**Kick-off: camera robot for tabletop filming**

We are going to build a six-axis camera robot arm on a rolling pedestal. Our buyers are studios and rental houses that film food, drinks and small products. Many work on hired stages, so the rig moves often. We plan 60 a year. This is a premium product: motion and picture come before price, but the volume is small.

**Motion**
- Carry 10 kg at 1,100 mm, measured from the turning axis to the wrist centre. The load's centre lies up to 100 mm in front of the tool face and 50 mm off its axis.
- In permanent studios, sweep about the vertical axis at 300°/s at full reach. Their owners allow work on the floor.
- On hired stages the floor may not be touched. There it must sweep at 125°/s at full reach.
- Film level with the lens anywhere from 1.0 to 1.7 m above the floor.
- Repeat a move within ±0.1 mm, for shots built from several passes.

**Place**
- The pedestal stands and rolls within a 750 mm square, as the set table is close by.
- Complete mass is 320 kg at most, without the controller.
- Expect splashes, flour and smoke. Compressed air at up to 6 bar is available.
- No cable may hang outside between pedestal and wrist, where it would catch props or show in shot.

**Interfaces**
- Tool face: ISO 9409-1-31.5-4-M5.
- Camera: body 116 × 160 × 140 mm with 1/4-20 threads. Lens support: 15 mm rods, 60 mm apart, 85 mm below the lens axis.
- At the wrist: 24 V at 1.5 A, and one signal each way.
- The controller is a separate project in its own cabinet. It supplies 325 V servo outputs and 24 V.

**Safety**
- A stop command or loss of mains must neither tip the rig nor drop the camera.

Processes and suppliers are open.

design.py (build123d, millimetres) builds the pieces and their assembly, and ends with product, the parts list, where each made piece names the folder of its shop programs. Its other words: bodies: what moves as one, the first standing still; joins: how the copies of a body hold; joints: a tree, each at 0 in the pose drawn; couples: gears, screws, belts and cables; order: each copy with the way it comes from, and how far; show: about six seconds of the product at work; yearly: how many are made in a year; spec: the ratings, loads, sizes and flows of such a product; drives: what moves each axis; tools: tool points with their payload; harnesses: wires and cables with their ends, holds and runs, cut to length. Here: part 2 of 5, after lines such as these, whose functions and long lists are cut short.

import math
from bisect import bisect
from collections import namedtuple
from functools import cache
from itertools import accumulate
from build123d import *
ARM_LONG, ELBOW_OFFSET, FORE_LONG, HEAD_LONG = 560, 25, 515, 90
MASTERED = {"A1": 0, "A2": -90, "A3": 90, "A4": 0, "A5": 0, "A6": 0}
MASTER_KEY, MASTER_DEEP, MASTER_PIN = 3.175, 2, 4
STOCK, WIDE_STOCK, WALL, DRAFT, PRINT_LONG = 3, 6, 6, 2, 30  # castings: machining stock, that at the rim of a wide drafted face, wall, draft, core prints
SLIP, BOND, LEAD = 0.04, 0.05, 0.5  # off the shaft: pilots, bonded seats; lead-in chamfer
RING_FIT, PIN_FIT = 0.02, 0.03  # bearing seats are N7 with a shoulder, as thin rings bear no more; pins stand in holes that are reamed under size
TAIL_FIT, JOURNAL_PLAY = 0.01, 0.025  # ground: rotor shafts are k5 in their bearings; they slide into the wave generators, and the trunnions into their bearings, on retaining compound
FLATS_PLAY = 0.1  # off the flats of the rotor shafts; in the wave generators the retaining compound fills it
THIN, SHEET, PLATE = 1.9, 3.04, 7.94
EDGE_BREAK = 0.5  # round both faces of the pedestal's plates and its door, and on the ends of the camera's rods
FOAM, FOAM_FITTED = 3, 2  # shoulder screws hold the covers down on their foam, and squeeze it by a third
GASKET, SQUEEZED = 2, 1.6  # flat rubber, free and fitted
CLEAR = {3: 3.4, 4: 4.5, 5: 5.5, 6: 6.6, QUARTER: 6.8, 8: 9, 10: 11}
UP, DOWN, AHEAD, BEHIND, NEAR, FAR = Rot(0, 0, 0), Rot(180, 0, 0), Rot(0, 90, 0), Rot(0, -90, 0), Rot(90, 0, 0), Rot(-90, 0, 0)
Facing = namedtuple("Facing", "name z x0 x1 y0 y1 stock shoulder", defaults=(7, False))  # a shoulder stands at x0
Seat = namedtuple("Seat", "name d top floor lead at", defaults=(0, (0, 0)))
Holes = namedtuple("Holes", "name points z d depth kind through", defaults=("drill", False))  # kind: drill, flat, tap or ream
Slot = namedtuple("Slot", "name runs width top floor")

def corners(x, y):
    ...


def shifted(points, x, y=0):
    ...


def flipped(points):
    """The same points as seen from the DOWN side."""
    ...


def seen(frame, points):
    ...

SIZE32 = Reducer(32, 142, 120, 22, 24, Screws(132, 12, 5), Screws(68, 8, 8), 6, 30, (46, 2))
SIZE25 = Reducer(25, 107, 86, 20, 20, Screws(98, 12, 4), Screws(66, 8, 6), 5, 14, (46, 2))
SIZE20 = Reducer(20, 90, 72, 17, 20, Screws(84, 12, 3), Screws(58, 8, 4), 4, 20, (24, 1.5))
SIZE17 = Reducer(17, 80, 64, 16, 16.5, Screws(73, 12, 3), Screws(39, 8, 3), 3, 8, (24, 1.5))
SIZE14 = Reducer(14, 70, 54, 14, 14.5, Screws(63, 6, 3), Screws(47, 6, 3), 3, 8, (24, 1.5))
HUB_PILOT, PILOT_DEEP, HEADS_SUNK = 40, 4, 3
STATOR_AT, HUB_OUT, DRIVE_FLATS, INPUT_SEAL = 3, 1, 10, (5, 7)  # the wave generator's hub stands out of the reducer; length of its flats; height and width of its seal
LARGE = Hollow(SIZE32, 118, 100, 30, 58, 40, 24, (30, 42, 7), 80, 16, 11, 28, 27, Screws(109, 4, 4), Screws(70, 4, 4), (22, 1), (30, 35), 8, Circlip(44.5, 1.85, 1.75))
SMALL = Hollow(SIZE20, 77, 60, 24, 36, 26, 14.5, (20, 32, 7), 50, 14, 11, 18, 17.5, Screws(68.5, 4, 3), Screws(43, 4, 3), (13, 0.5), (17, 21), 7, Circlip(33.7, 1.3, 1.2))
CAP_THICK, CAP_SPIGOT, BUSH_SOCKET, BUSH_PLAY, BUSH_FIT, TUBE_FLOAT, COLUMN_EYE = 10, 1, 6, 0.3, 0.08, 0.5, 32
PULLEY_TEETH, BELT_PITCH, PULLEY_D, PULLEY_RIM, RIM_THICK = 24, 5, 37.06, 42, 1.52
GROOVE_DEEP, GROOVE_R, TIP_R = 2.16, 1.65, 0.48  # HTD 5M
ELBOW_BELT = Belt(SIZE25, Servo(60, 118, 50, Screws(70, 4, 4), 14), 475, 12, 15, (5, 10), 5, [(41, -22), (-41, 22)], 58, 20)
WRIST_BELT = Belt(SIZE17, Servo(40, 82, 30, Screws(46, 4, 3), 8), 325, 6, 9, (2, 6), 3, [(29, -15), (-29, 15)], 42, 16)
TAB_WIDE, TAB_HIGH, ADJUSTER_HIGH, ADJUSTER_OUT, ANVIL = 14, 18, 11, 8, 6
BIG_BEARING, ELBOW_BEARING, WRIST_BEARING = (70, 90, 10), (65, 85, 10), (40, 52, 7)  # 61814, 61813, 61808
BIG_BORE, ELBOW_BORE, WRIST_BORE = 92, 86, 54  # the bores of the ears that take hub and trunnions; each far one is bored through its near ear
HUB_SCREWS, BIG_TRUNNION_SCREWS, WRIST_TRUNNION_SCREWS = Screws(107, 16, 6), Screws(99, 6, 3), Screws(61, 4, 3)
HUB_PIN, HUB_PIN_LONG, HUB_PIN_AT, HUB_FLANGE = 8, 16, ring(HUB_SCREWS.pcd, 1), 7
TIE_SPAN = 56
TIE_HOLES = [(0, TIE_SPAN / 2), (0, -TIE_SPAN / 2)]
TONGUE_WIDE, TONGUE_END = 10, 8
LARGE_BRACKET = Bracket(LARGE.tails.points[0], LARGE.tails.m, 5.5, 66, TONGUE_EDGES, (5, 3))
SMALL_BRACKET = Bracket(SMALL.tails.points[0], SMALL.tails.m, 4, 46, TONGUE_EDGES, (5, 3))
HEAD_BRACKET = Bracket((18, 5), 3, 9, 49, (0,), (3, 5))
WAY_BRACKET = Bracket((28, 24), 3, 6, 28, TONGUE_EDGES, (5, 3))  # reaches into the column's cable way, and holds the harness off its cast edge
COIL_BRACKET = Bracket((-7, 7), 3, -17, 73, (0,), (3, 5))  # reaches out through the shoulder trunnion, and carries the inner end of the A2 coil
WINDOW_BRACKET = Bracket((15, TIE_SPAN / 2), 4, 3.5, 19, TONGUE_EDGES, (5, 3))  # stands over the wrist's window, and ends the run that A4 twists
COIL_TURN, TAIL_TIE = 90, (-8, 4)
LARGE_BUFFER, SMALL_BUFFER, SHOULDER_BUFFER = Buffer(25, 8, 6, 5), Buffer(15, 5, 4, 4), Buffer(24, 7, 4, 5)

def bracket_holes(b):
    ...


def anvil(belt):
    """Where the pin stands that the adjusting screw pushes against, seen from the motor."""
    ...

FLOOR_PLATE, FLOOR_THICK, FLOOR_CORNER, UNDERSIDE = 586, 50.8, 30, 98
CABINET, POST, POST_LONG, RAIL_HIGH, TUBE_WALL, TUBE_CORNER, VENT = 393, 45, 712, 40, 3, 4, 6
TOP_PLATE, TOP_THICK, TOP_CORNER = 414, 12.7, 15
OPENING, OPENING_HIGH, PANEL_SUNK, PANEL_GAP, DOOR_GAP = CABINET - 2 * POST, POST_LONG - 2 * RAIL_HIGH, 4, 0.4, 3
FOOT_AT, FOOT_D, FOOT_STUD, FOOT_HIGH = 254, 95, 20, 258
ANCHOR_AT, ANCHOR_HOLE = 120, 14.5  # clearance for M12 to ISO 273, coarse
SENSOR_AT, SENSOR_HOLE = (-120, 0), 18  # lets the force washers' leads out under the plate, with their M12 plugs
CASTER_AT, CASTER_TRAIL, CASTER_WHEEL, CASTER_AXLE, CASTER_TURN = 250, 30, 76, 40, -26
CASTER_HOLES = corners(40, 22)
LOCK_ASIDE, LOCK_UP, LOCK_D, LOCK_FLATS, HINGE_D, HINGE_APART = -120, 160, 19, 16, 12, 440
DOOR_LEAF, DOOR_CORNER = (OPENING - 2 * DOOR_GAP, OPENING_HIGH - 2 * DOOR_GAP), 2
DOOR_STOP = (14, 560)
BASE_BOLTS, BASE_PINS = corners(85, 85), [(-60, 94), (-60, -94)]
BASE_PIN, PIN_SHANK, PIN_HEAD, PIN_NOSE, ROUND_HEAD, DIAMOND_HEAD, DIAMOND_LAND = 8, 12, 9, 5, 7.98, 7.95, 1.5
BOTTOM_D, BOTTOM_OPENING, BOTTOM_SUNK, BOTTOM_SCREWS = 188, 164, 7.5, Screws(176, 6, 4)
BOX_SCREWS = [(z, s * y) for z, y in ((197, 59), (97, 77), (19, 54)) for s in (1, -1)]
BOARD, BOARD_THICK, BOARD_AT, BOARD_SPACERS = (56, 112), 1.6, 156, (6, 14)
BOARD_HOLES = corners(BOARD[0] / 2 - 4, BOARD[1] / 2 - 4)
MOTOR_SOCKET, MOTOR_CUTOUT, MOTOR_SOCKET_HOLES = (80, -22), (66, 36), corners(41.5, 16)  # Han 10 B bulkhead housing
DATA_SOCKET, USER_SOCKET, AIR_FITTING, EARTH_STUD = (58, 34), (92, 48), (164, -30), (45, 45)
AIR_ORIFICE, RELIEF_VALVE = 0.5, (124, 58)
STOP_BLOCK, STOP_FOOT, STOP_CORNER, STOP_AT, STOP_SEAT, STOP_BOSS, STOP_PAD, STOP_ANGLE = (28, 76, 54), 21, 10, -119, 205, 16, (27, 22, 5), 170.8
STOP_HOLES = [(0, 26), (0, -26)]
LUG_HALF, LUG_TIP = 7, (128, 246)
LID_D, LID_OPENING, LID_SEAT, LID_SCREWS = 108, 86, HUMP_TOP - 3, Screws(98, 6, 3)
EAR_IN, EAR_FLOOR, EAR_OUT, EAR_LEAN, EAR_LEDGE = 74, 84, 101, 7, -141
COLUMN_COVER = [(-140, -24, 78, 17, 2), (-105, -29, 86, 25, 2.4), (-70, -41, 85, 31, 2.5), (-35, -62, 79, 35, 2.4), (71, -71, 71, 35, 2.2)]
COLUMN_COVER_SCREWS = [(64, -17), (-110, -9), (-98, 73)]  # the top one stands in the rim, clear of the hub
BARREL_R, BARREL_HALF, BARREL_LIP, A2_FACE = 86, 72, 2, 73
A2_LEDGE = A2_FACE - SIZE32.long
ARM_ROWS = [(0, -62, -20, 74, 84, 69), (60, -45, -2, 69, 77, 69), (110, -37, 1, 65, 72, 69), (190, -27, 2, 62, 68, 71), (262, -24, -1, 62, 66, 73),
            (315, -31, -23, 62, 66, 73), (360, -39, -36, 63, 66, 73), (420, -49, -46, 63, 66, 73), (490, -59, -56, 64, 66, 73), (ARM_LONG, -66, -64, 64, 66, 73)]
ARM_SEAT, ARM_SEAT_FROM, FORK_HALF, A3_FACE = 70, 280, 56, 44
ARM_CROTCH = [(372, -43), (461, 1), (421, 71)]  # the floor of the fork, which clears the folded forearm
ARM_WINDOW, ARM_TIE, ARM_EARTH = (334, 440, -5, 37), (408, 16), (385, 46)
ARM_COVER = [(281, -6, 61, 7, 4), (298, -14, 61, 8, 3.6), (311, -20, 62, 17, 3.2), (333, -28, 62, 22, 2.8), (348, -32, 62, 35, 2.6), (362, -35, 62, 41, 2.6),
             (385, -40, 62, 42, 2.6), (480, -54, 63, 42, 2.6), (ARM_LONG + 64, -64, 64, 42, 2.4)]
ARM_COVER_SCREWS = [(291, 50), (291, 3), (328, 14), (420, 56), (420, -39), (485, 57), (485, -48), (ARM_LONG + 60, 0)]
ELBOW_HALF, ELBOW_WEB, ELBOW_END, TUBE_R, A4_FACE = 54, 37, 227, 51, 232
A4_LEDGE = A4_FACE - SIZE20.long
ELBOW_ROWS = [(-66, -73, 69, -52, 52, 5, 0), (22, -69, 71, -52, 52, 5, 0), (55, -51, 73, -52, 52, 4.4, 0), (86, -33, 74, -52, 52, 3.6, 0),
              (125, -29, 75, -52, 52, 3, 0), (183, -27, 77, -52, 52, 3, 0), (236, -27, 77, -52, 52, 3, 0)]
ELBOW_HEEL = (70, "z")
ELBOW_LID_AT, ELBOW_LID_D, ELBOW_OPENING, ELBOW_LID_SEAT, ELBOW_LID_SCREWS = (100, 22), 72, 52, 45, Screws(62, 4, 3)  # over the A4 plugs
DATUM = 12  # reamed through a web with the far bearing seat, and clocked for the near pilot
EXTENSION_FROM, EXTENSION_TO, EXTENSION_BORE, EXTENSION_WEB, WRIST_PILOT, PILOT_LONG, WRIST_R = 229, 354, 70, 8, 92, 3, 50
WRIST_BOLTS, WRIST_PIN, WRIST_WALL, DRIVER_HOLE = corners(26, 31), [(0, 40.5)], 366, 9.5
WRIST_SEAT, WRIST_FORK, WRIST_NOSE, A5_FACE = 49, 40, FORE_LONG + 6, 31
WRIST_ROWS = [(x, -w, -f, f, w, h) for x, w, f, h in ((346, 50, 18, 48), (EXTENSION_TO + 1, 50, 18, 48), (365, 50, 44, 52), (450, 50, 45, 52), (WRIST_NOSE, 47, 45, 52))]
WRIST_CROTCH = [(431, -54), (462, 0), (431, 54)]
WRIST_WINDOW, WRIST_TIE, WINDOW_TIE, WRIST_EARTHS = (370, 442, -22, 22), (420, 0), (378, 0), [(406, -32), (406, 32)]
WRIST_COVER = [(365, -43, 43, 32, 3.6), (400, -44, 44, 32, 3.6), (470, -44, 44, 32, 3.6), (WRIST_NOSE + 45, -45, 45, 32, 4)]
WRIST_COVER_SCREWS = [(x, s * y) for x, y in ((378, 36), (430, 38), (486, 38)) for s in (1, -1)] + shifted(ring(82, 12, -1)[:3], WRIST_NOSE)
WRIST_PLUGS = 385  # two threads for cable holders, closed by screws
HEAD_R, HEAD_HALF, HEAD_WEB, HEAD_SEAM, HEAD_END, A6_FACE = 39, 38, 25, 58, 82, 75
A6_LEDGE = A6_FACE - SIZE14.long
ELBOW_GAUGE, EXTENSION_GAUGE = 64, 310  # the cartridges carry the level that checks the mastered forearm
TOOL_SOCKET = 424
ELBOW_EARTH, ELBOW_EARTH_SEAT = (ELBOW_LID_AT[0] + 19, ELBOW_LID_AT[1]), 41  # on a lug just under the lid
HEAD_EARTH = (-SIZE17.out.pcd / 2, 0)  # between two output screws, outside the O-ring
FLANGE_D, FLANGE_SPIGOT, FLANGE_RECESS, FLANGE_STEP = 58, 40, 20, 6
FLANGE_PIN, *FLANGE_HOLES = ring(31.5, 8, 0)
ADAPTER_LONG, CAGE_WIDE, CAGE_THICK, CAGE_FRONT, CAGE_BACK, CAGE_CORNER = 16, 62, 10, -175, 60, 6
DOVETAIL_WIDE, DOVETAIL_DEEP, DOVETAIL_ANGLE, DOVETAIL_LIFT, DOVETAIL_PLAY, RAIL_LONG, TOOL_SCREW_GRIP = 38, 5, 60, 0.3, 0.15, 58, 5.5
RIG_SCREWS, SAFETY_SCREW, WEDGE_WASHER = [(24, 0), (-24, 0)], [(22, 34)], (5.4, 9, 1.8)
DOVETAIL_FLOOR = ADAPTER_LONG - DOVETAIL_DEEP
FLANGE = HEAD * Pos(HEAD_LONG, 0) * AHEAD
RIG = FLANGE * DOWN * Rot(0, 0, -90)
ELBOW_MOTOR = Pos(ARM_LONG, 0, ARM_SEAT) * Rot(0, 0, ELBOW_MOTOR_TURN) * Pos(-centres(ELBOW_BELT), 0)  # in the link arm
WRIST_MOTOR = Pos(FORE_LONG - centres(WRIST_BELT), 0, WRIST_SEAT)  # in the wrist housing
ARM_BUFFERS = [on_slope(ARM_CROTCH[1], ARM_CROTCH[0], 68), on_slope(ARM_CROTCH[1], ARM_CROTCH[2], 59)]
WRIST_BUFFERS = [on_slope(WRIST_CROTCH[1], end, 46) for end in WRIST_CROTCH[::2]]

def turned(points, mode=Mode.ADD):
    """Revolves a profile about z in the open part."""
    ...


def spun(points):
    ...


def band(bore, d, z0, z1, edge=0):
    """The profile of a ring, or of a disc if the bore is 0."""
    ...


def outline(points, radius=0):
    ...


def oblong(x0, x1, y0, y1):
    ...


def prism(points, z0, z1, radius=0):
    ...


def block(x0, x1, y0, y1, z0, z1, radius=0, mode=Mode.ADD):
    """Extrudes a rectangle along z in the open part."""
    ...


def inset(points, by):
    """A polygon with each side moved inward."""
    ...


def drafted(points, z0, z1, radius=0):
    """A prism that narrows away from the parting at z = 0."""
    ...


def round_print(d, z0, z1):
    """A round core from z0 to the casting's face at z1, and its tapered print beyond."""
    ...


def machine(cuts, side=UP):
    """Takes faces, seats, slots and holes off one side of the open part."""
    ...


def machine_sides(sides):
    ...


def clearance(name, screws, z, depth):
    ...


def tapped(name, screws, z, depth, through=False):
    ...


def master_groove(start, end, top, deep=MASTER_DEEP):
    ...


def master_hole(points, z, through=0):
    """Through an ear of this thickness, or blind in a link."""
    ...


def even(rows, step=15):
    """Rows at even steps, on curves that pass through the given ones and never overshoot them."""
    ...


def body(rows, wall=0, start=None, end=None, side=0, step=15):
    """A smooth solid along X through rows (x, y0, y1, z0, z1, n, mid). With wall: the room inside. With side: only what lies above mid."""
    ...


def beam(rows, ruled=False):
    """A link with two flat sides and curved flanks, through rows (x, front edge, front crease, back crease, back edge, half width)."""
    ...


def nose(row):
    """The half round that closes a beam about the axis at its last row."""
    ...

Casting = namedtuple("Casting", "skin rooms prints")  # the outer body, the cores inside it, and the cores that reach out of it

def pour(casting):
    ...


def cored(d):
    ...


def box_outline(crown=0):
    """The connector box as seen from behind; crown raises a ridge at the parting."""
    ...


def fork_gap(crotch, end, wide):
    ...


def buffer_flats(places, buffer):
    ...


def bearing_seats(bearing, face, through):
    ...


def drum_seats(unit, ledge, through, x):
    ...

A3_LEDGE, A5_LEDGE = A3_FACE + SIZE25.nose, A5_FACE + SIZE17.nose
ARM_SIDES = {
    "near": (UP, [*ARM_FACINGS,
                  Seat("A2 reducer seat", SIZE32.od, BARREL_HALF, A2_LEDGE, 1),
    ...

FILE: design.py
@cache
def arm_casting():
    face, gap = BARREL_HALF + STOCK, fork_gap(ARM_CROTCH, ARM_LONG + 95, 98)
    with BuildPart() as skin:
        add(beam(even(ARM_ROWS)))
        add(nose(ARM_ROWS[-1]))
        turned([(0, -face), (BARREL_R - 2, -face), (BARREL_R, 0), (BARREL_R - 2, face), (0, face)])
    inside = [(x, y0 + WALL, f0 + WALL, f1 - WALL - 3, y1 - WALL, h - WALL if x < 200 else ARM_SEAT - 11) for x, y0, f0, f1, y1, h in ARM_ROWS[1:-1]]
    with BuildPart() as room:
        add(beam(even(inside)))
        add(prism(inset(gap, -WALL), -face, face), mode=Mode.SUBTRACT)
        turned(band(0, SIZE32.od + 14, A2_LEDGE - 14, face, 3), Mode.SUBTRACT)
        turned([(0, -59), (51, -59), (56, -65), (78, -65, 5), (79.5, A2_LEDGE - 14, 6), (57, A2_LEDGE - 14), (57, A2_LEDGE + STOCK), (0, A2_LEDGE + STOCK)])
    half = ELBOW_BELT.servo.square / 2
    prints = [drafted(gap, -FORK_HALF, FORK_HALF), *buffer_flats(ARM_BUFFERS, LARGE_BUFFER),
              round_print(cored(SIZE32.od), A2_LEDGE + STOCK, face), round_print(cored(86), -59, -face),
              Pos(ARM_LONG, 0) * round_print(cored(88), FORK_HALF, ARM_SEAT + STOCK), Pos(ARM_LONG, 0) * round_print(cored(ELBOW_BORE), -FORK_HALF, -ARM_SEAT - STOCK),
              ELBOW_MOTOR * Pos(0, 0, -ARM_SEAT) * drafted(corners(half + 5, half + 3), 58, 100, 8), drafted(oblong(*ARM_WINDOW), -100, -58, 10)]
    return Casting(skin.part, [room.part], prints)


def make_link_arm():
    with BuildPart() as part:
        pour(arm_casting())
        machine_sides(ARM_SIDES)
    return part.part


ELBOW_TOP = Pos(ELBOW_GAUGE, 72) * FAR
ELBOW_SIDES = {
    "near": (UP, [Facing("boss", ELBOW_HALF, -58, 58, -58, 58),
                  Seat("output pilot", SIZE25.drum, ELBOW_HALF, A3_FACE, LEAD),
                  clearance("output screws", SIZE25.out, A3_FACE, 9),
                  Holes("dowel", SIZE25.dowel, A3_FACE, SIZE25.pin + 0.02, 9, "ream", True),
                  Holes("bracket screws", SMALL.tails.points[1:3], A3_FACE, 3, 9, "tap", True)]),
    "far": (DOWN, [Facing("boss", ELBOW_HALF, -58, 58, -58, 58), *bearing_seats(ELBOW_BEARING, ELBOW_HALF, 39), Seat("screw seat", 79, 3 - ELBOW_WEB, -ELBOW_WEB),
                   Holes("datum", [(0, 0)], -ELBOW_WEB, DATUM, A3_FACE + STOCK - ELBOW_WEB, "ream", True),
                   master_hole(BIG_TRUNNION_SCREWS.master(-MASTERED["A3"]), ELBOW_HALF),
                   Seat("lid seat", ELBOW_LID_D + 1, ELBOW_HALF, ELBOW_LID_SEAT, 0, flipped([ELBOW_LID_AT])[0]),
                   Holes("lid screws", flipped(shifted(ELBOW_LID_SCREWS.points, *ELBOW_LID_AT)), ELBOW_LID_SEAT, ELBOW_LID_SCREWS.m, WALL, "tap", True),
                   Holes("earth seat", flipped([ELBOW_EARTH]), ELBOW_LID_SEAT, 14, ELBOW_LID_SEAT - ELBOW_EARTH_SEAT, "flat"),
                   Holes("earth screw", flipped([ELBOW_EARTH]), ELBOW_EARTH_SEAT, 4, WALL, "tap", True)]),
    "front": (Pos(0, ELBOW_OFFSET) * AHEAD, [Facing("end face", ELBOW_END, -54, 54, -54, 54),
                                             Seat("reducer seat", SIZE20.od, ELBOW_END, A4_LEDGE, 1),
                                             Seat("motor passage", SMALL.can + 1, A4_LEDGE, A4_LEDGE - 13),
                                             tapped("reducer screws", SIZE20.fixed, A4_LEDGE, 12, True)]),
    "top": (ELBOW_TOP, [Holes("gauge seat", [(0, 0)], 3, 16, 3, "flat"), Holes("gauge", [(0, 0)], 0, 5, 6, "tap", True),
                        master_groove((ELBOW_END - ELBOW_GAUGE - 8, 0), (ELBOW_END - ELBOW_GAUGE + 3, 0), 5, 3)]),
}


@cache
def elbow_casting():
    face, end, axis = ELBOW_HALF + STOCK, ELBOW_END + STOCK, ELBOW_SIDES["front"][0]
    with BuildPart() as skin:
        add(body(ELBOW_ROWS, start=ELBOW_HEEL))
        add(axis * spun([(0, end), (TUBE_R, end), (TUBE_R, ELBOW_END - 4), (66, 192), (66, 240), (0, 240)]), mode=Mode.SUBTRACT)  # the corners run out into the round end
        for s in (1, -1):
            turned([(0, s * 20), (56, s * 20), (54, s * face), (0, s * face)])
        turned([(0, A3_FACE + STOCK), (39, A3_FACE + STOCK, 2), (40, face), (0, face)], Mode.SUBTRACT)
    lug = Pos(*ELBOW_EARTH) * prism(oblong(-6, 16, -6, 6), -ELBOW_EARTH_SEAT - 2, WALL - ELBOW_EARTH_SEAT, 5)
    with BuildPart() as room:
        add(body(ELBOW_ROWS[:-1], WALL, start=ELBOW_HEEL))
        turned(band(0, 100, ELBOW_WEB - 2, face, 4), Mode.SUBTRACT)
        turned(band(0, 102, -face, -40, 2), Mode.SUBTRACT)
        add(Pos(*ELBOW_LID_AT) * spun(band(0, ELBOW_LID_D + 10, -face, WALL - ELBOW_LID_SEAT, 3)), mode=Mode.SUBTRACT)
        add(lug, mode=Mode.SUBTRACT)
    neck = axis * spun([(0, 175), (36, 175), (36, A4_LEDGE + STOCK), (cored(SIZE20.od) / 2, A4_LEDGE + STOCK), (cored(SIZE20.od) / 2, end), (0, end)])
    prints = [round_print(cored(ELBOW_BEARING[1] - 4), -38, -face), Pos(*ELBOW_LID_AT) * round_print(ELBOW_OPENING, -37, -50) - lug, drafted(oblong(end - 2, end + 30, -42, 92), -66, 66)]
    return Casting(skin.part, [room.part, neck], prints)


def make_elbow_housing():
    with BuildPart() as part:
        pour(elbow_casting())
        machine_sides(ELBOW_SIDES)
    return part.part


WRIST_FACING = Facing("cover seat", WRIST_SEAT, 345, WRIST_NOSE + 50, -52, 52)
WRIST_UNDER, WRIST_TOP = Pos(TOOL_SOCKET, 1 - WRIST_R) * NEAR, Pos(TOOL_SOCKET, WRIST_R - 1) * FAR
PLUG_SPOT = [(WRIST_PLUGS - TOOL_SOCKET, 0)]
PLUG_CUTS = [Holes("plug seat", PLUG_SPOT, 2, 10, 2, "flat"), Holes("plug", PLUG_SPOT, 0, 5, 6, "tap", True)]
WRIST_SIDES = {
    "near": (UP, [WRIST_FACING,
                  Seat("reducer seat", SIZE17.od, WRIST_SEAT, A5_LEDGE, LEAD, (FORE_LONG, 0)),
                  *drum_seats(SIZE17, A5_LEDGE, WRIST_FORK - 1, FORE_LONG),
                  Holes("reducer screws", shifted(SIZE17.fixed.points, FORE_LONG), A5_LEDGE, 3, A5_LEDGE - WRIST_FORK, "tap", True),
                  Holes("cover and motor plate screws", WRIST_COVER_SCREWS + seen(WRIST_MOTOR, WRIST_BELT.clamps), WRIST_SEAT, 4, 10.5, "tap"),
                  Holes("anvil pin", seen(WRIST_MOTOR, [anvil(WRIST_BELT)]), WRIST_SEAT, ANVIL - PIN_FIT, 8.5, "ream")]),
    "far": (DOWN, [WRIST_FACING,
                   Seat("ear bore", WRIST_BORE, WRIST_SEAT, WRIST_FORK - 1, LEAD, (FORE_LONG, 0)),
                   Holes("trunnion screws", shifted(WRIST_TRUNNION_SCREWS.points, FORE_LONG), WRIST_SEAT, 3, WRIST_SEAT - WRIST_FORK, "tap", True),
                   master_hole(shifted(WRIST_TRUNNION_SCREWS.master(), FORE_LONG), WRIST_SEAT, WRIST_SEAT - WRIST_FORK),
                   Holes("cover, tie bar and earth screws", [*WRIST_COVER_SCREWS, *shifted(TIE_HOLES, *WRIST_TIE), *shifted(bracket_holes(WINDOW_BRACKET), *WINDOW_TIE), *WRIST_EARTHS], WRIST_SEAT, 4, 10.5, "tap")]),
    "rear": (BEHIND, [Facing("end face", -EXTENSION_TO, -52, 52, -52, 52),
                      Seat("pilot", WRIST_PILOT, -EXTENSION_TO, -EXTENSION_TO - PILOT_LONG),
                      Holes("bolts", WRIST_BOLTS, -EXTENSION_TO - PILOT_LONG, CLEAR[5], WRIST_WALL - EXTENSION_TO - PILOT_LONG, through=True),
                      Holes("dowel", WRIST_PIN, -EXTENSION_TO - PILOT_LONG, 4.02, 5.5, "ream")]),
    "fork": (AHEAD, [Holes("driver holes", WRIST_BOLTS, 456, DRIVER_HOLE, 26, through=True)]),
    "under": (WRIST_UNDER, [Holes("socket seat", [(0, 0)], 2, 16, 2, "flat"), Holes("tool socket", [(0, 0)], 0, 10, 6, "tap", True), *PLUG_CUTS]),
    "top": (WRIST_TOP, PLUG_CUTS),
    **{f"buffer {k}": (side, [Holes("buffer", [(0, 0)], 0, SMALL_BUFFER.m, 5, "tap", True)]) for k, side in enumerate(WRIST_BUFFERS)},
}


@cache
def wrist_casting():
    face, end, gap = WRIST_SEAT + STOCK, EXTENSION_TO - STOCK, fork_gap(WRIST_CROTCH, WRIST_NOSE + 75, 78)
    with BuildPart() as skin:
        add(beam(WRIST_ROWS, ruled=True))
        add(nose(WRIST_ROWS[-1]))
    with BuildPart() as room:
        add(beam([(x, -44, -38, 38, 44, WRIST_FORK) for x in (WRIST_WALL, 470)], ruled=True))
        add(prism(inset(gap, -5), -face, face), mode=Mode.SUBTRACT)
        add(AHEAD * spun(band(0, 54, end - 5, WRIST_WALL + 2)))
    half = WRIST_BELT.servo.square / 2
    prints = [drafted(gap, -WRIST_FORK, WRIST_FORK), *buffer_flats(WRIST_BUFFERS, SMALL_BUFFER),
              *(Pos(FORE_LONG, 0) * round_print(cored(WRIST_BORE), s * WRIST_FORK, s * face) for s in (1, -1)),
              WRIST_MOTOR * Pos(0, 0, -WRIST_SEAT) * drafted(corners(half + 4, half + 2.5), 38, 78, 5), drafted(oblong(*WRIST_WINDOW), -78, -38, 8),
              drafted(oblong(end - 30, end + 1, -66, 66), -62, 62)]
    return Casting(skin.part, [room.part], prints)


def make_wrist_housing():
    with BuildPart() as part:
        pour(wrist_casting())
        machine_sides(WRIST_SIDES)
    return part.part


HEAD_CHEEK = Seat("cheek", 110, HEAD_HALF + 9, HEAD_HALF)
HEAD_SIDES = {
    "near": (UP, [HEAD_CHEEK, Seat("output pilot", SIZE17.drum, HEAD_HALF, A5_FACE, LEAD), clearance("output screws", SIZE17.out, A5_FACE, 7),
                  Holes("dowel", SIZE17.dowel, A5_FACE, SIZE17.pin + 0.02, 7, "ream", True), Holes("earth screw", [HEAD_EARTH], A5_FACE, 3, 7, "tap", True)]),
    "far": (DOWN, [HEAD_CHEEK, *bearing_seats(WRIST_BEARING, HEAD_HALF, 26), Seat("screw seat", 47, 26, -HEAD_WEB),
                   Holes("datum", [(0, 0)], -HEAD_WEB, DATUM, HEAD_HALF + STOCK - HEAD_WEB, "ream", True),
                   master_hole(WRIST_TRUNNION_SCREWS.master(-MASTERED["A5"]), HEAD_HALF)]),
    "front": (AHEAD, [Facing("end face", HEAD_END, -41, 41, -41, 41), Seat("reducer seat", SIZE14.od, HEAD_END, A6_LEDGE, LEAD),
                      tapped("reducer screws", SIZE14.fixed, A6_LEDGE, 8.5), master_groove((HEAD_R - 7, 0), (HEAD_R + 4, 0), HEAD_END)]),
}


@cache
def head_casting():
    face, end = HEAD_HALF + STOCK, HEAD_END + STOCK
    with BuildPart() as skin:
        turned([(0, -face), (HEAD_R, -face), (HEAD_R + 1.5, 0), (HEAD_R, face), (0, face)])
        add(beam([(0, -38, -22, 22, 38, 35), (52, -37, -12, 12, 37, 35)], ruled=True))
        add(AHEAD * spun([(0, 36), (30, 36), (HEAD_R, 44), (HEAD_R, HEAD_SEAM - 1), (HEAD_R - 0.7, HEAD_SEAM), (HEAD_R, HEAD_SEAM + 1), (HEAD_R, end), (0, end)]))
    with BuildPart() as room:
        add(AHEAD * spun([(0, 15), (23, 15), (23, 32), (27, 37), (27, A6_LEDGE + STOCK), (32, A6_LEDGE + STOCK), (32, end), (0, end)]))
        block(0, 32, -30, 30, HEAD_WEB - 2, face, mode=Mode.SUBTRACT)
        turned(band(0, 69, -28, HEAD_WEB - 2, 4))
    return Casting(skin.part, [room.part], [round_print(42, -27, -face), drafted(oblong(end - 2, end + 28, -54, 54), -54, 54)])


def make_wrist_head():
    with BuildPart() as part:
        pour(head_casting())
        machine_sides(HEAD_SIDES)
    return part.part


# ================================================================ covers
Cover = namedtuple("Cover", "rows start end wall screws ribs flank_screws step", defaults=((), 15))
COLUMN_SHELL = Cover(COLUMN_COVER, (5, "flat"), (71, "dome"), 3, COLUMN_COVER_SCREWS, [(COLUMN_COVER_SCREWS[1], -90), (COLUMN_COVER_SCREWS[2], 90)])

ARM_SHELL = Cover(ARM_COVER, (4, "flat"), (64, "dome"), 3, ARM_COVER_SCREWS, [(ARM_COVER_SCREWS[0], 180), (ARM_COVER_SCREWS[1], 180), (ARM_COVER_SCREWS[2], -90)], ARM_COVER_SCREWS[3:7], 8)
WRIST_SHELL = Cover(WRIST_COVER, (9, "flat"), (45, "dome"), 2.5, WRIST_COVER_SCREWS, [], WRIST_COVER_SCREWS[:6])
SHELLS = {"column": COLUMN_SHELL, "arm": ARM_SHELL, "wrist": WRIST_SHELL}
WELL, WELL_BOSS, WELL_FLOOR, WELL_FOOT = 9.6, 11.8, 3, 9
# A cover floats 0.55 mm each way on its screws, for 0.25 of printing error and 0.26 of growth over 20 K. Foam and sealing air put 2 MPa under a head.
STEP_D, STEP_LONG, STEP_HEAD, WELL_HOLE = 5, FOAM_FITTED + WELL_FLOOR, 8.5, 6.1
SLEW = 20  # the long covers are grown on the slant


def wells(shell, d):
    """The wells' outlines. Those in the steep flanks open outward, so that no thin lip is left beside them."""
    with BuildSketch() as plan:
        for x, y in shell.screws:
            if (x, y) in shell.flank_screws:
                SlotCenterPoint((x, y + math.copysign(WELL, y)), (x, y), d)
            else:
                with Locations((x, y)):
                    Circle(d / 2)
    return plan.sketch


@cache
def near_cover(name):
    """A domed shell on z = 0; each screw has a well down to the rim, and its shoulder takes the preload to the casting."""
    shell = SHELLS[name]
    rows = [(x, y0, y1, -high, high, n, -1) for x, y0, y1, high, n in shell.rows]
    with BuildPart() as room:
        add(body(rows, shell.wall, shell.start, shell.end, side=1, step=shell.step))
        extrude(Pos(0, 0, -60) * wells(shell, WELL_BOSS), 120, mode=Mode.SUBTRACT)
        for boss, toward in shell.ribs:
            with Locations(Pos(*boss) * Rot(0, 0, toward) * Pos(25, 0)):
                Box(50, shell.wall, 120, mode=Mode.SUBTRACT)
    with BuildPart() as part:
        add(body(rows, 0, shell.start, shell.end, side=1, step=shell.step))
        add(room.part, mode=Mode.SUBTRACT)
        split(bisect_by=Plane.XY)
        with Locations(*shell.screws):
            Cylinder(WELL_FOOT / 2, WELL_FLOOR + 1, align=(Align.CENTER, Align.CENTER, Align.MIN))
        extrude(Pos(0, 0, WELL_FLOOR) * wells(shell, WELL), 60, mode=Mode.SUBTRACT)
        machine([Holes("screws", shell.screws, WELL_FLOOR, WELL_HOLE, WELL_FLOOR, through=True)])
    return part.part


def far_cover(name):
    with BuildPart() as part:
        mirror(near_cover(name), Plane.XZ)
    return part.part


def gasket(name):
    with BuildPart() as part:
        extrude(near_cover(name).faces().filter_by(Plane.XY).sort_by(SortBy.AREA)[-1], FOAM, dir=(0, 0, 1))
    return part.part


def make_near_column_cover():
    return near_cover("column")


def make_far_column_cover():
    return far_cover("column")


def slewed(cover, by):
    with BuildPart() as part:
        add(cover, rotation=(0, 0, by))
    return part.part


def make_near_arm_cover():
    return slewed(near_cover("arm"), -SLEW)


def make_far_arm_cover():
    return slewed(far_cover("arm"), SLEW)


def make_near_wrist_cover():
    return near_cover("wrist")


def make_far_wrist_cover():
    return far_cover("wrist")


def make_column_gasket():
    return gasket("column")


def make_arm_gasket():
    return gasket("arm")


def make_wrist_gasket():
    return gasket("wrist")


# ================================================================ turned pieces of the arm
Turned = namedtuple("Turned", "profile sides")


def turned_piece(piece):
    with BuildPart() as part:
        turned(piece.profile)
        machine_sides(piece.sides)
    return part.part


def circlip_groove(m):
    r, bottom, front = (m.bearing[1] - RING_FIT) / 2, m.circlip.groove / 2, m.bearing_at - m.circlip.wide
    return [(r, m.bearing_at), (bottom, m.bearing_at), (bottom, front), (r, front)]


def can(m):
    """The motor's housing: stator bore, bearing seat with a shoulder and a circlip groove, and a spigot for the brake."""
    ring_r, back = m.bearing[1] / 2, m.back
    seat, spigot = ring_r - RING_FIT / 2, ring_r + 2 - SLIP / 2
    profile = [(m.stator / 2, 0, LEAD), (m.can / 2, 0, LEAD), (m.can / 2, back, LEAD), (spigot, back), (spigot, back + 1.5, LEAD), (ring_r - 2, back + 1.5),
               (ring_r - 2, back - 1), (seat, back - 1), *circlip_groove(m), (seat, m.wall, 0.3),
               (m.stator / 2 - 1.5, m.wall), (m.stator / 2 - 1.5, m.wall - 1), (m.stator / 2, m.wall - 1)]
    return Turned(profile, {"back": (UP, [clearance("tie screws", m.ties, back, back), tapped("tail screws", m.tails, back, back - m.wall, True),
                                          Holes("stator leads", [(-m.leads, 0)], back, m.lead_hole, back - m.wall + 3, "flat")])})


def rotor_shaft(m):
    """Two flats at the front drive the wave generator, and two at the tail the brake disc."""
    r, front, tail = m.bearing[0] / 2, -m.unit.flange, m.back + m.brake
    journal, seat, end = r - JOURNAL_PLAY / 2, (m.seat - BOND) / 2, (m.tail_d - BOND) / 2
    profile = [(m.bore / 2, front), (journal, front, LEAD), (journal, HUB_OUT), (m.seat / 2 + 2, HUB_OUT), (m.seat / 2 + 2, STATOR_AT + 3), (seat, STATOR_AT + 3),
               (seat, m.stack, LEAD), (r + 1.5, m.stack), (r + 1.5, m.bearing_at), (r + TAIL_FIT / 2, m.bearing_at), (r + TAIL_FIT / 2, m.back), (r - 0.25, m.back + 1),
               (r - 0.25, tail), (end, tail), (end, m.long - 2, LEAD), (m.bore / 2, m.long - 2)]
    aside = (m.flats - FLATS_PLAY + 9.525) / 2
    runs = [((-12, s * aside), (16, s * aside)) for s in (1, -1)]
    return Turned(profile, {"tail": (UP, [Slot("brake flats", runs, 9.525, m.long, m.back + 3)]), "front": (DOWN, [Slot("drive flats", runs, 9.525, -front, -front - DRIVE_FLATS - 1)])})


def resolver_eye(m):
    return m.tail_d / 2 + 5.5


def tail_cap(m):
    """On the back of the resolver; z = 0 is the face of its spigot."""
    (bore, recess), spigot, back = m.bush, resolver_eye(m) - SLIP / 2, CAP_SPIGOT + CAP_THICK
    profile = [(recess / 2, 0), (spigot, 0, 0.3), (spigot, CAP_SPIGOT), (m.brake_d / 2, CAP_SPIGOT, LEAD), (m.brake_d / 2, back, LEAD), (bore / 2, back),
               (bore / 2, PILOT_DEEP, LEAD), (recess / 2, PILOT_DEEP)]
    return Turned(profile, {"back": (UP, [clearance("tail screws", m.tails, back, CAP_THICK)])})


def tube_bush(m):
    """The tube ends in its socket, behind a throat of the tube's own bore."""
    body, flange, long = (m.bush[0] + BUSH_FIT) / 2, (m.bush[1] - BUSH_PLAY) / 2, CAP_SPIGOT + CAP_THICK
    socket, throat = (m.tube[0] + BUSH_PLAY) / 2, m.tube[0] / 2 - m.tube[1]
    return Turned([(socket, 0, LEAD), (flange, 0, 0.3), (flange, PILOT_DEEP), (body, PILOT_DEEP), (body, long, LEAD), (throat + 1.5, long), (throat + 0.4, long - 1.2),
                   (throat, long - 3), (throat, BUSH_SOCKET), (socket, BUSH_SOCKET)], {})


def hub():
    """Ties the A2 output to the column's near ear; z as in the link arm."""
    top = EAR_FLOOR + HUB_FLANGE
    profile = [(15, A2_FACE - 3), ((HUB_PILOT - SLIP) / 2, A2_FACE - 3, LEAD), ((HUB_PILOT - SLIP) / 2, A2_FACE), ((BIG_BORE - SLIP) / 2, A2_FACE, LEAD),
               ((BIG_BORE - SLIP) / 2, EAR_FLOOR), (60, EAR_FLOOR, LEAD), (60, top, LEAD), (42, top, LEAD), (42, A2_FACE + 12), (15, A2_FACE + 12, LEAD)]
    return Turned(profile, {"outer": (UP, [clearance("output screws", SIZE32.out, A2_FACE + 12, 12), clearance("flange screws", HUB_SCREWS, top, HUB_FLANGE),
                                           Holes("ear dowel", HUB_PIN_AT, top, HUB_PIN + 0.03, HUB_FLANGE, "ream", True),
                                           Holes("dowel", SIZE32.dowel, A2_FACE + 12, SIZE32.pin - PIN_FIT, 12, "ream", True)])})


def trunnion(bearing, face, bore, seat, screws, flange, thick, eye=0, sunk=0):
    """A hollow journal that goes in through a far ear; z points outward from the link's middle. The reducer alone places the link along z."""
    tip, r, top = face - sunk - bearing[2], bearing[0] / 2, seat + thick
    inside = [(eye / 2, top, LEAD), (eye / 2, top - 3), (r - 5, top - 3), (r - 5, tip, 1)] if eye else [(r - 4, top, 1.5), (r - 4, tip, LEAD)]
    profile = [(r - JOURNAL_PLAY / 2, tip, LEAD), (r - JOURNAL_PLAY / 2, face + 2.5), ((bore - SLIP) / 2, face + 2.5, LEAD), ((bore - SLIP) / 2, seat),
               (flange / 2, seat, LEAD), (flange / 2, top, LEAD), *inside]
    return Turned(profile, {"outer": (UP, [clearance("flange screws", screws, top, thick), Holes("mastering hole", screws.master(), top, CLEAR[MASTER_PIN], thick, through=True)])})


def extension():
    """The round middle of the forearm; z is the forearm's x."""
    web, end = A4_FACE + EXTENSION_WEB, EXTENSION_TO + PILOT_LONG
    eye, recess = (d / 2 for d in SMALL.bush)
    profile = [(eye, A4_FACE + PILOT_DEEP, LEAD), (recess, A4_FACE + PILOT_DEEP), (recess, A4_FACE),
               (SIZE20.drum / 2, A4_FACE), (SIZE20.drum / 2, EXTENSION_FROM, LEAD), (TUBE_R, EXTENSION_FROM, 1.5), (WRIST_R, EXTENSION_TO - 0.2, 1),
               ((WRIST_PILOT - SLIP) / 2, EXTENSION_TO - 0.2), ((WRIST_PILOT - SLIP) / 2, end, LEAD), (EXTENSION_BORE / 2, end, LEAD), (EXTENSION_BORE / 2, web), (eye, web)]
    rim = EXTENSION_GAUGE - EXTENSION_FROM
    groove = [master_groove((0, rim - 8), (0, rim + 3), MASTER_DEEP)]
    return Turned(profile, {
        "rear": (DOWN, [clearance("output screws", SIZE20.out, -A4_FACE, EXTENSION_WEB), Holes("dowel", SIZE20.dowel, -A4_FACE, SIZE20.pin + 0.02, EXTENSION_WEB, "ream", True)]),
        "front": (UP, [Holes("wrist bolts", WRIST_BOLTS, end, 5, 13, "tap"), Holes("dowel", WRIST_PIN, end, 4 - PIN_FIT, 6, "ream")]),
        **{f"gauge {k}": (side, [Holes("seat", [(0, 0)], 2 + 3 * k, 16 - 6 * k, 2 + 3 * k, "flat"), Holes("thread", [(0, 0)], 0, 5, 6, "tap"), *groove[k:]])
           for k, side in enumerate(EXTENSION_SPOTS)}})


EXTENSION_SPOTS = [Rot(0, 0, turn) * Pos(0, r, EXTENSION_GAUGE) * FAR for turn, r in ((0, 49), (150, 46))]


def tool_flange():
    """z is the wrist head's x."""
    step = HEAD_LONG - FLANGE_STEP
    profile = [(0, A6_FACE), (SIZE14.drum / 2, A6_FACE), (SIZE14.drum / 2, A6_FACE - 2, 0.3), (FLANGE_D / 2, A6_FACE - 2, LEAD), (FLANGE_D / 2, step, LEAD), ((FLANGE_SPIGOT - SLIP) / 2, step),
               ((FLANGE_SPIGOT - SLIP) / 2, HEAD_LONG, LEAD), (FLANGE_RECESS / 2, HEAD_LONG, LEAD), (FLANGE_RECESS / 2, step), (0, step)]
    return Turned(profile, {"face": (UP, [Holes("counterbores", SIZE14.out.points, step, 6, 3.5, "flat"), clearance("output screws", SIZE14.out, step, step - A6_FACE),
                                          Holes("dowel", SIZE14.dowel, step, SIZE14.pin + 0.02, step - A6_FACE, "ream", True),
                                          Holes("tool screws", FLANGE_HOLES, HEAD_LONG, 5, 10.5, "tap"), Holes("tool pin", [FLANGE_PIN], HEAD_LONG, 5.01, 6, "ream"),
                                          master_groove((FLANGE_D / 2 - 1, 0), (FLANGE_D / 2 + 3, 0), step, step - HEAD_END + MASTER_DEEP)])})


def adapter():
    """Between the tool flange and the cage; z from the flange's face outward."""
    face, floor = ADAPTER_LONG, DOVETAIL_FLOOR
    profile = [(0, 0), (FLANGE_SPIGOT / 2, 0), (FLANGE_SPIGOT / 2, 0.5 - FLANGE_STEP, LEAD), (FLANGE_D / 2, 0.5 - FLANGE_STEP, LEAD), (FLANGE_D / 2, face, LEAD), (0, face)]
    return Turned(profile, {"face": (UP, [Holes("counterbores", FLANGE_HOLES[::2], floor, 9, floor - TOOL_SCREW_GRIP, "flat"),
                                          Holes("rig screws", seen(FLANGE.inverse() * RIG, RIG_SCREWS), face, 5, 10, "tap"),
                                          Holes("tool screws", FLANGE_HOLES[::2], floor, CLEAR[5], floor, through=True),
                                          Holes("tool pin", [FLANGE_PIN], floor, 5 - PIN_FIT, floor, "ream", True)])})


def dovetail(start, end, play=0):
    """The dovetail's section between two distances from the floor of its groove."""
    halves = [(DOVETAIL_WIDE / 2 - play - deep / math.tan(math.radians(DOVETAIL_ANGLE)), deep) for deep in (start, end)]
    return [*halves, *((-half, deep) for half, deep in halves[::-1])]


GROMMET_D = 56
TURNED = {
    "large_motor_can": can(LARGE), "small_motor_can": can(SMALL), "large_rotor_shaft": rotor_shaft(LARGE), "small_rotor_shaft": rotor_shaft(SMALL),
    "large_tail_cap": tail_cap(LARGE), "small_tail_cap": tail_cap(SMALL), "large_tube_bush": tube_bush(LARGE), "small_tube_bush": tube_bush(SMALL),
    "shoulder_hub": hub(), "extension": extension(), "tool_flange": tool_flange(), "camera_adapter": adapter(),
    "shoulder_trunnion": trunnion(BIG_BEARING, BARREL_HALF, BIG_BORE, EAR_FLOOR, BIG_TRUNNION_SCREWS, 110, 5, GROMMET_D, BARREL_LIP),
    "elbow_trunnion": trunnion(ELBOW_BEARING, ELBOW_HALF, ELBOW_BORE, ARM_SEAT, BIG_TRUNNION_SCREWS, 107, 4),
    "wrist_trunnion": trunnion(WRIST_BEARING, HEAD_HALF, WRIST_BORE, WRIST_SEAT, WRIST_TRUNNION_SCREWS, 69, 3),
}


def make_large_motor_can():
    return turned_piece(TURNED["large_motor_can"])


def make_small_motor_can():
    return turned_piece(TURNED["small_motor_can"])


def make_large_rotor_shaft():
    return turned_piece(TURNED["large_rotor_shaft"])


def make_small_rotor_shaft():
    return turned_piece(TURNED["small_rotor_shaft"])


def make_large_tail_cap():
    return turned_piece(TURNED["large_tail_cap"])


def make_small_tail_cap():
    return turned_piece(TURNED["small_tail_cap"])


def make_large_tube_bush():
    return turned_piece(TURNED["large_tube_bush"])


def make_small_tube_bush():
    return turned_piece(TURNED["small_tube_bush"])


def make_shoulder_hub():
    return turned_piece(TURNED["shoulder_hub"])


def make_shoulder_trunnion():
    return turned_piece(TURNED["shoulder_trunnion"])


def make_elbow_trunnion():
    return turned_piece(TURNED["elbow_trunnion"])


def make_wrist_trunnion():
    return turned_piece(TURNED["wrist_trunnion"])


def make_extension():
    return turned_piece(TURNED["extension"])


def make_tool_flange():
    return turned_piece(TURNED["tool_flange"])


def make_camera_adapter():
    with BuildPart() as part:
        add(turned_piece(TURNED["camera_adapter"]))
        extrude(Pos(0, 0, DOVETAIL_FLOOR) * (Plane.YZ * outline(dovetail(0, DOVETAIL_DEEP))), FLANGE_D, both=True, mode=Mode.SUBTRACT)
    return part.part


def plain(profile):
    return turned_piece(Turned(profile, {}))


def pulley_profile(belt):
    bore = belt.servo.shaft / 2 + 0.01
    return [(bore, 0), (PULLEY_RIM / 2, 0, 0.3), (PULLEY_RIM / 2, RIM_THICK, 0.3), (PULLEY_D / 2, RIM_THICK), (PULLEY_D / 2, belt.pulley), (bore, belt.pulley, 0.3)]


def keyway_to(belt):
    return belt.servo.shaft / 2 + belt.key[0] / 2


def groove_centres():
    """The centres of a groove's round bottom, on +x, and of the tooth tip's radius that runs into it."""
    bottom, tip = PULLEY_D / 2 - GROOVE_DEEP + GROOVE_R, PULLEY_D / 2 - TIP_R
    x = (tip ** 2 + bottom ** 2 - (GROOVE_R + TIP_R) ** 2) / (2 * bottom)
    return Vector(bottom, 0), Vector(x, math.sqrt(tip ** 2 - x ** 2))


def toothed_pulley(belt):
    bottom, tip = groove_centres()
    flank, crest = bottom + (tip - bottom).normalized() * GROOVE_R, tip.normalized() * (PULLEY_D / 2)
    with BuildSketch() as groove:
        with BuildLine():
            RadiusArc((bottom.X - GROOVE_R, 0), flank, GROOVE_R)
            RadiusArc(flank, crest, -TIP_R)
            Polyline(crest, (PULLEY_RIM / 2, crest.Y), (PULLEY_RIM / 2, 0))
            mirror(about=Plane.XZ)
        make_face()
    with BuildPart() as part:
        turned(pulley_profile(belt))
        with BuildSketch(Plane.XY.offset(RIM_THICK)), PolarLocations(0, PULLEY_TEETH):
            add(groove.sketch)
        extrude(amount=belt.pulley, mode=Mode.SUBTRACT)
        block(0, keyway_to(belt), -belt.key[0] / 2, belt.key[0] / 2, 0, belt.pulley, mode=Mode.SUBTRACT)
    return part.part


def make_elbow_pulley():
    return toothed_pulley(ELBOW_BELT)


def make_wrist_pulley():
    return toothed_pulley(WRIST_BELT)


def make_elbow_pulley_washer():
    return plain(band(CLEAR[ELBOW_BELT.end_screw], PULLEY_RIM, 0, RIM_THICK))


def make_wrist_pulley_washer():
    return plain(band(CLEAR[WRIST_BELT.end_screw], PULLEY_RIM, 0, RIM_THICK))


def bush_levels(m):
    """Where the flanges of a guide tube's two bushes lie, from the output's face."""
    return {LARGE: PILOT_DEEP, SMALL: 0}[m], m.unit.long + m.long - CAP_SPIGOT


def guide_span(m):
    front, tail = bush_levels(m)
    return front - BUSH_SOCKET + TUBE_FLOAT, tail + BUSH_SOCKET - TUBE_FLOAT


def guide_tube(m):
    return plain(band(m.tube[0] - 2 * m.tube[1], m.tube[0], *guide_span(m)))


def make_large_guide_tube():
    return guide_tube(LARGE)


def make_small_guide_tube():
    return guide_tube(SMALL)


# ================================================================ sheet pieces of the arm
def upstand(x, toward, thick, high, wide):
    """A flange bent up from a sheet on z = 0; x is its outer face, and the sheet lies toward +1 or -1 from it."""
    with BuildSketch(Plane.XZ) as side:
        with Locations((x + toward * 2 * thick, 2 * thick)):
            Circle(2 * thick)
            Circle(thick, mode=Mode.SUBTRACT)
        with Locations((x + toward * thick, thick)):
            Rectangle(2 * thick, 2 * thick, mode=Mode.INTERSECT)
        with Locations((x + toward * thick / 2, thick + high / 2)):
            Rectangle(thick, high - 2 * thick)
    extrude(side.sketch, wide / 2, both=True)


def tongue_bracket(b):
    x, y = b.screw
    with BuildPart() as part:
        block(x - 4.5, x + 4.5, -y - 4.5, y + 4.5, 0, THIN, 4)
        block(b.off + 2 * THIN, x, -TONGUE_WIDE / 2, TONGUE_WIDE / 2, 0, THIN)
        upstand(b.off, 1, THIN, b.long, TONGUE_WIDE)
        machine([Holes("screws", bracket_holes(b), THIN, CLEAR[b.m], THIN, through=True)])
        with Locations(*[(b.off, aside, b.long - TONGUE_END) for aside in b.notches]):
            Box(10, *b.notch[::-1], mode=Mode.SUBTRACT)
    return part.part


def make_large_tie_bracket():
    return tongue_bracket(LARGE_BRACKET)


def make_small_tie_bracket():
    return tongue_bracket(SMALL_BRACKET)


def make_head_tie_bracket():
    return tongue_bracket(HEAD_BRACKET)


def make_column_tie_bracket():
    return tongue_bracket(WAY_BRACKET)


def make_shoulder_tie_bracket():
    return tongue_bracket(COIL_BRACKET)


def make_wrist_tie_bracket():
    return tongue_bracket(WINDOW_BRACKET)


TAIL_THREADS = [Holes("bracket screws", seen(Rot(0, 0, COIL_TURN), bracket_holes(COIL_BRACKET)), THIN, COIL_BRACKET.m, THIN, "tap", True)]


def tail_blank():
    with BuildPart() as part:
        add(round_flat(0, LARGE.brake_d, THIN, LARGE.tails))
        with Locations(TAIL_TIE), GridLocations(0, 9, 1, 2):
            Box(6, 3, 3 * THIN, mode=Mode.SUBTRACT)
        block(-LARGE.brake_d, -resolver_eye(LARGE) - 1, TAIL_TIE[1] - 11, TAIL_TIE[1] + 11, 0, THIN, 4, Mode.SUBTRACT)  # lets the bundle pass under the trunnion
    return part.part


def make_tail_plate():
    """Shields the harness from the A2 rotor; the tie goes round the bridge between the two slots."""
    with BuildPart() as part:
        add(tail_blank())
        machine(TAIL_THREADS)
    return part.part


TIE_AHEAD = 11


def make_tie_bar():
    with BuildPart() as part:
        with BuildSketch():
            SlotCenterToCenter(TIE_SPAN, 10, rotation=90)
            with Locations((TIE_AHEAD / 2 + 3, 0)):
                Rectangle(TIE_AHEAD + 2, 7)
            with Locations((TIE_AHEAD + 5, 0)):
                RectangleRounded(4, 12, 1.5)
            with Locations(*TIE_HOLES):
                Circle(CLEAR[4] / 2, mode=Mode.SUBTRACT)
        extrude(amount=THIN)
    return part.part


def adjuster_thread(belt):
    return [Holes("adjuster", [(-ADJUSTER_HIGH, 0)], belt.tab + SHEET, 4, SHEET, "tap", True)]


def slide_plate(belt):
    half = belt.servo.square / 2 + 4
    with BuildPart() as part:
        with BuildSketch():
            RectangleRounded(2 * belt.clamps[0][0] + 13, 2 * half, 3)
            Rectangle(belt.tab - SHEET, TAB_WIDE, align=(Align.MIN, Align.CENTER))
            Circle(belt.servo.pilot / 2 + 0.15, mode=Mode.SUBTRACT)
            with Locations(*belt.servo.screws.points):
                Circle(CLEAR[belt.servo.screws.m] / 2, mode=Mode.SUBTRACT)
            with Locations(*belt.clamps):
                SlotCenterToCenter(3, CLEAR[4], mode=Mode.SUBTRACT)
        extrude(amount=SHEET)
        upstand(belt.tab + SHEET, -1, SHEET, TAB_HIGH, TAB_WIDE)
        machine(adjuster_thread(belt), AHEAD)
    return part.part


def make_elbow_motor_plate():
    return slide_plate(ELBOW_BELT)


def make_wrist_motor_plate():
    return slide_plate(WRIST_BELT)


def round_flat(bore, d, thick, screws):
    return turned_piece(Turned(band(bore, d, 0, thick), {"top": (UP, [clearance("screws", screws, thick, thick)])}))


def make_bottom_plate():
    return round_flat(0, BOTTOM_D, SHEET, BOTTOM_SCREWS)


def make_bottom_gasket():
    return round_flat(BOTTOM_OPENING, BOTTOM_D, GASKET, BOTTOM_SCREWS)


def make_column_lid():
    return round_flat(0, LID_D, SHEET, LID_SCREWS)


def make_lid_gasket():
    return round_flat(LID_OPENING, LID_D, GASKET, LID_SCREWS)


def make_elbow_lid():
    return round_flat(0, ELBOW_LID_D, SHEET, ELBOW_LID_SCREWS)


def make_elbow_gasket():
    return round_flat(ELBOW_OPENING, ELBOW_LID_D, GASKET, ELBOW_LID_SCREWS)


def make_box_gasket():
    with BuildSketch() as window:
        add(outline(inset(box_outline(), 6.5), 8))
        with Locations(*BOX_SCREWS):
            Circle(7.5, mode=Mode.SUBTRACT)
    with BuildPart() as part:
        add(prism(inset(box_outline(2), 1), 0, GASKET, 5))
        extrude(window.sketch, GASKET, mode=Mode.SUBTRACT)
        machine([Holes("screws", BOX_SCREWS, GASKET, CLEAR[5], GASKET, through=True)])
    return part.part


def make_connector_plate():
    with BuildPart() as part:
        with BuildSketch():
            add(outline(inset(box_outline(2), 1), 5))
            with Locations(MOTOR_SOCKET):
                RectangleRounded(*MOTOR_CUTOUT, 2, mode=Mode.SUBTRACT)
            for d, points in ((CLEAR[5], BOX_SCREWS), (CLEAR[4], shifted(MOTOR_SOCKET_HOLES, *MOTOR_SOCKET)), (16.3, [DATA_SOCKET, USER_SOCKET, RELIEF_VALVE]), (10.3, [AIR_FITTING])):
                with Locations(*points):
                    Circle(d / 2, mode=Mode.SUBTRACT)
        extrude(amount=SHEET)
    return part.part


STOP_CUTS = [Holes("screws", STOP_HOLES, STOP_FOOT, CLEAR[8], STOP_FOOT, through=True), Holes("counterbores", STOP_HOLES, STOP_FOOT, 14, 6, "flat")]


def stop_flank(x, off=0):
    """The point at x on the post's flank, or off mm outside it."""
    lean = math.radians(180 - STOP_ANGLE)
    return x, (-STOP_AT - x) * math.tan(lean) - (LUG_HALF + STOP_PAD[2] - off) / math.cos(lean)


def make_stop_block():
    long, wide, high = STOP_BLOCK
    flank = [stop_flank(-long / 2), stop_flank(long / 2)]
    with BuildPart() as part:
        block(-long / 2, long / 2, -wide / 2, wide / 2, 0, STOP_FOOT, STOP_CORNER)
        extrude(outline(flank + flipped(flank[::-1])), high)
        machine(STOP_CUTS)
    return part.part


def slab(long, wide, thick, corner=0, cuts=(), edge=0):
    with BuildPart() as part:
        block(-long / 2, long / 2, -wide / 2, wide / 2, 0, thick, corner)
        if edge:
            chamfer(part.faces().filter_by(Plane.XY).edges(), edge)
        machine(cuts)
    return part.part


def make_stop_pad():
    return slab(*STOP_PAD, 2)


def make_resolver_board():
    return slab(*BOARD, BOARD_THICK, cuts=[Holes("spacers", BOARD_HOLES, BOARD_THICK, 3.2, BOARD_THICK, through=True)])


def make_interface_board():
    return make_resolver_board()


# ================================================================ pedestal
FOOT_HOLES = Holes("feet", corners(FOOT_AT, FOOT_AT), FLOOR_THICK, FOOT_STUD, FLOOR_THICK, "tap", True)
ANCHOR_HOLES = Holes("floor anchors", corners(ANCHOR_AT, ANCHOR_AT), FLOOR_THICK, ANCHOR_HOLE, FLOOR_THICK, through=True)
SENSOR_WAY = Holes("sensor leads", [SENSOR_AT], FLOOR_THICK, SENSOR_HOLE, FLOOR_THICK, through=True)
CASTER_SPOTS = [Rot(0, 0, 90 * k) * Pos(0, -CASTER_AT) for k in range(4)]
CASTER_THREADS = Holes("casters", [p for at in CASTER_SPOTS for p in seen(at, CASTER_HOLES)], 0, 8, 15, "tap")
TOP_CUTS = [Holes("base bolts", BASE_BOLTS, TOP_THICK, 10, TOP_THICK, "tap", True), Holes("base pins", BASE_PINS, TOP_THICK, BASE_PIN - PIN_FIT, TOP_THICK, "ream", True)]


def make_floor_plate():
    with BuildPart() as part:
        add(slab(FLOOR_PLATE, FLOOR_PLATE, FLOOR_THICK, FLOOR_CORNER, [FOOT_HOLES, ANCHOR_HOLES, SENSOR_WAY], EDGE_BREAK))
        machine([CASTER_THREADS], DOWN)
        for side, face in ((UP, FLOOR_THICK), (DOWN, 0)):
            machine([Seat("mouth", holes.d, face, face - 2 * LEAD, LEAD, at) for holes in (ANCHOR_HOLES, SENSOR_WAY) for at in holes.points], side)
    return part.part


def make_top_plate():
    return slab(TOP_PLATE, TOP_PLATE, TOP_THICK, TOP_CORNER, TOP_CUTS, EDGE_BREAK)


def vent(wide):
    return Holes("vent", [(0, 0)], wide / 2, VENT, TUBE_WALL, through=True)


def box_tube(wide, high, long):
    with BuildPart() as part:
        with BuildSketch():
            RectangleRounded(wide, high, TUBE_CORNER)
            RectangleRounded(wide - 2 * TUBE_WALL, high - 2 * TUBE_WALL, TUBE_CORNER - TUBE_WALL, mode=Mode.SUBTRACT)
        extrude(amount=long / 2, both=True)
        machine([vent(wide)], BEHIND)
    return part.part


def make_post():
    return box_tube(POST, POST, POST_LONG)


def make_rail():
    return box_tube(POST, RAIL_HIGH, OPENING)


def make_panel():
    return slab(OPENING - 2 * PANEL_GAP, OPENING_HIGH - 2 * PANEL_GAP, PLATE, 2)


def lock_hole(play=0):
    with BuildSketch() as hole:
        Circle(LOCK_D / 2 + play)
        Rectangle(LOCK_FLATS + 2 * play, 30, mode=Mode.INTERSECT)
    return hole.sketch

def make_door():
    with BuildPart() as part:
        add(slab(*DOOR_LEAF, SHEET, DOOR_CORNER, edge=EDGE_BREAK))
        extrude(Pos(LOCK_ASIDE, LOCK_UP) * lock_hole(0.15), SHEET, mode=Mode.SUBTRACT)
    return part.part


def make_door_stop():
    return slab(*DOOR_STOP, SHEET, 1)
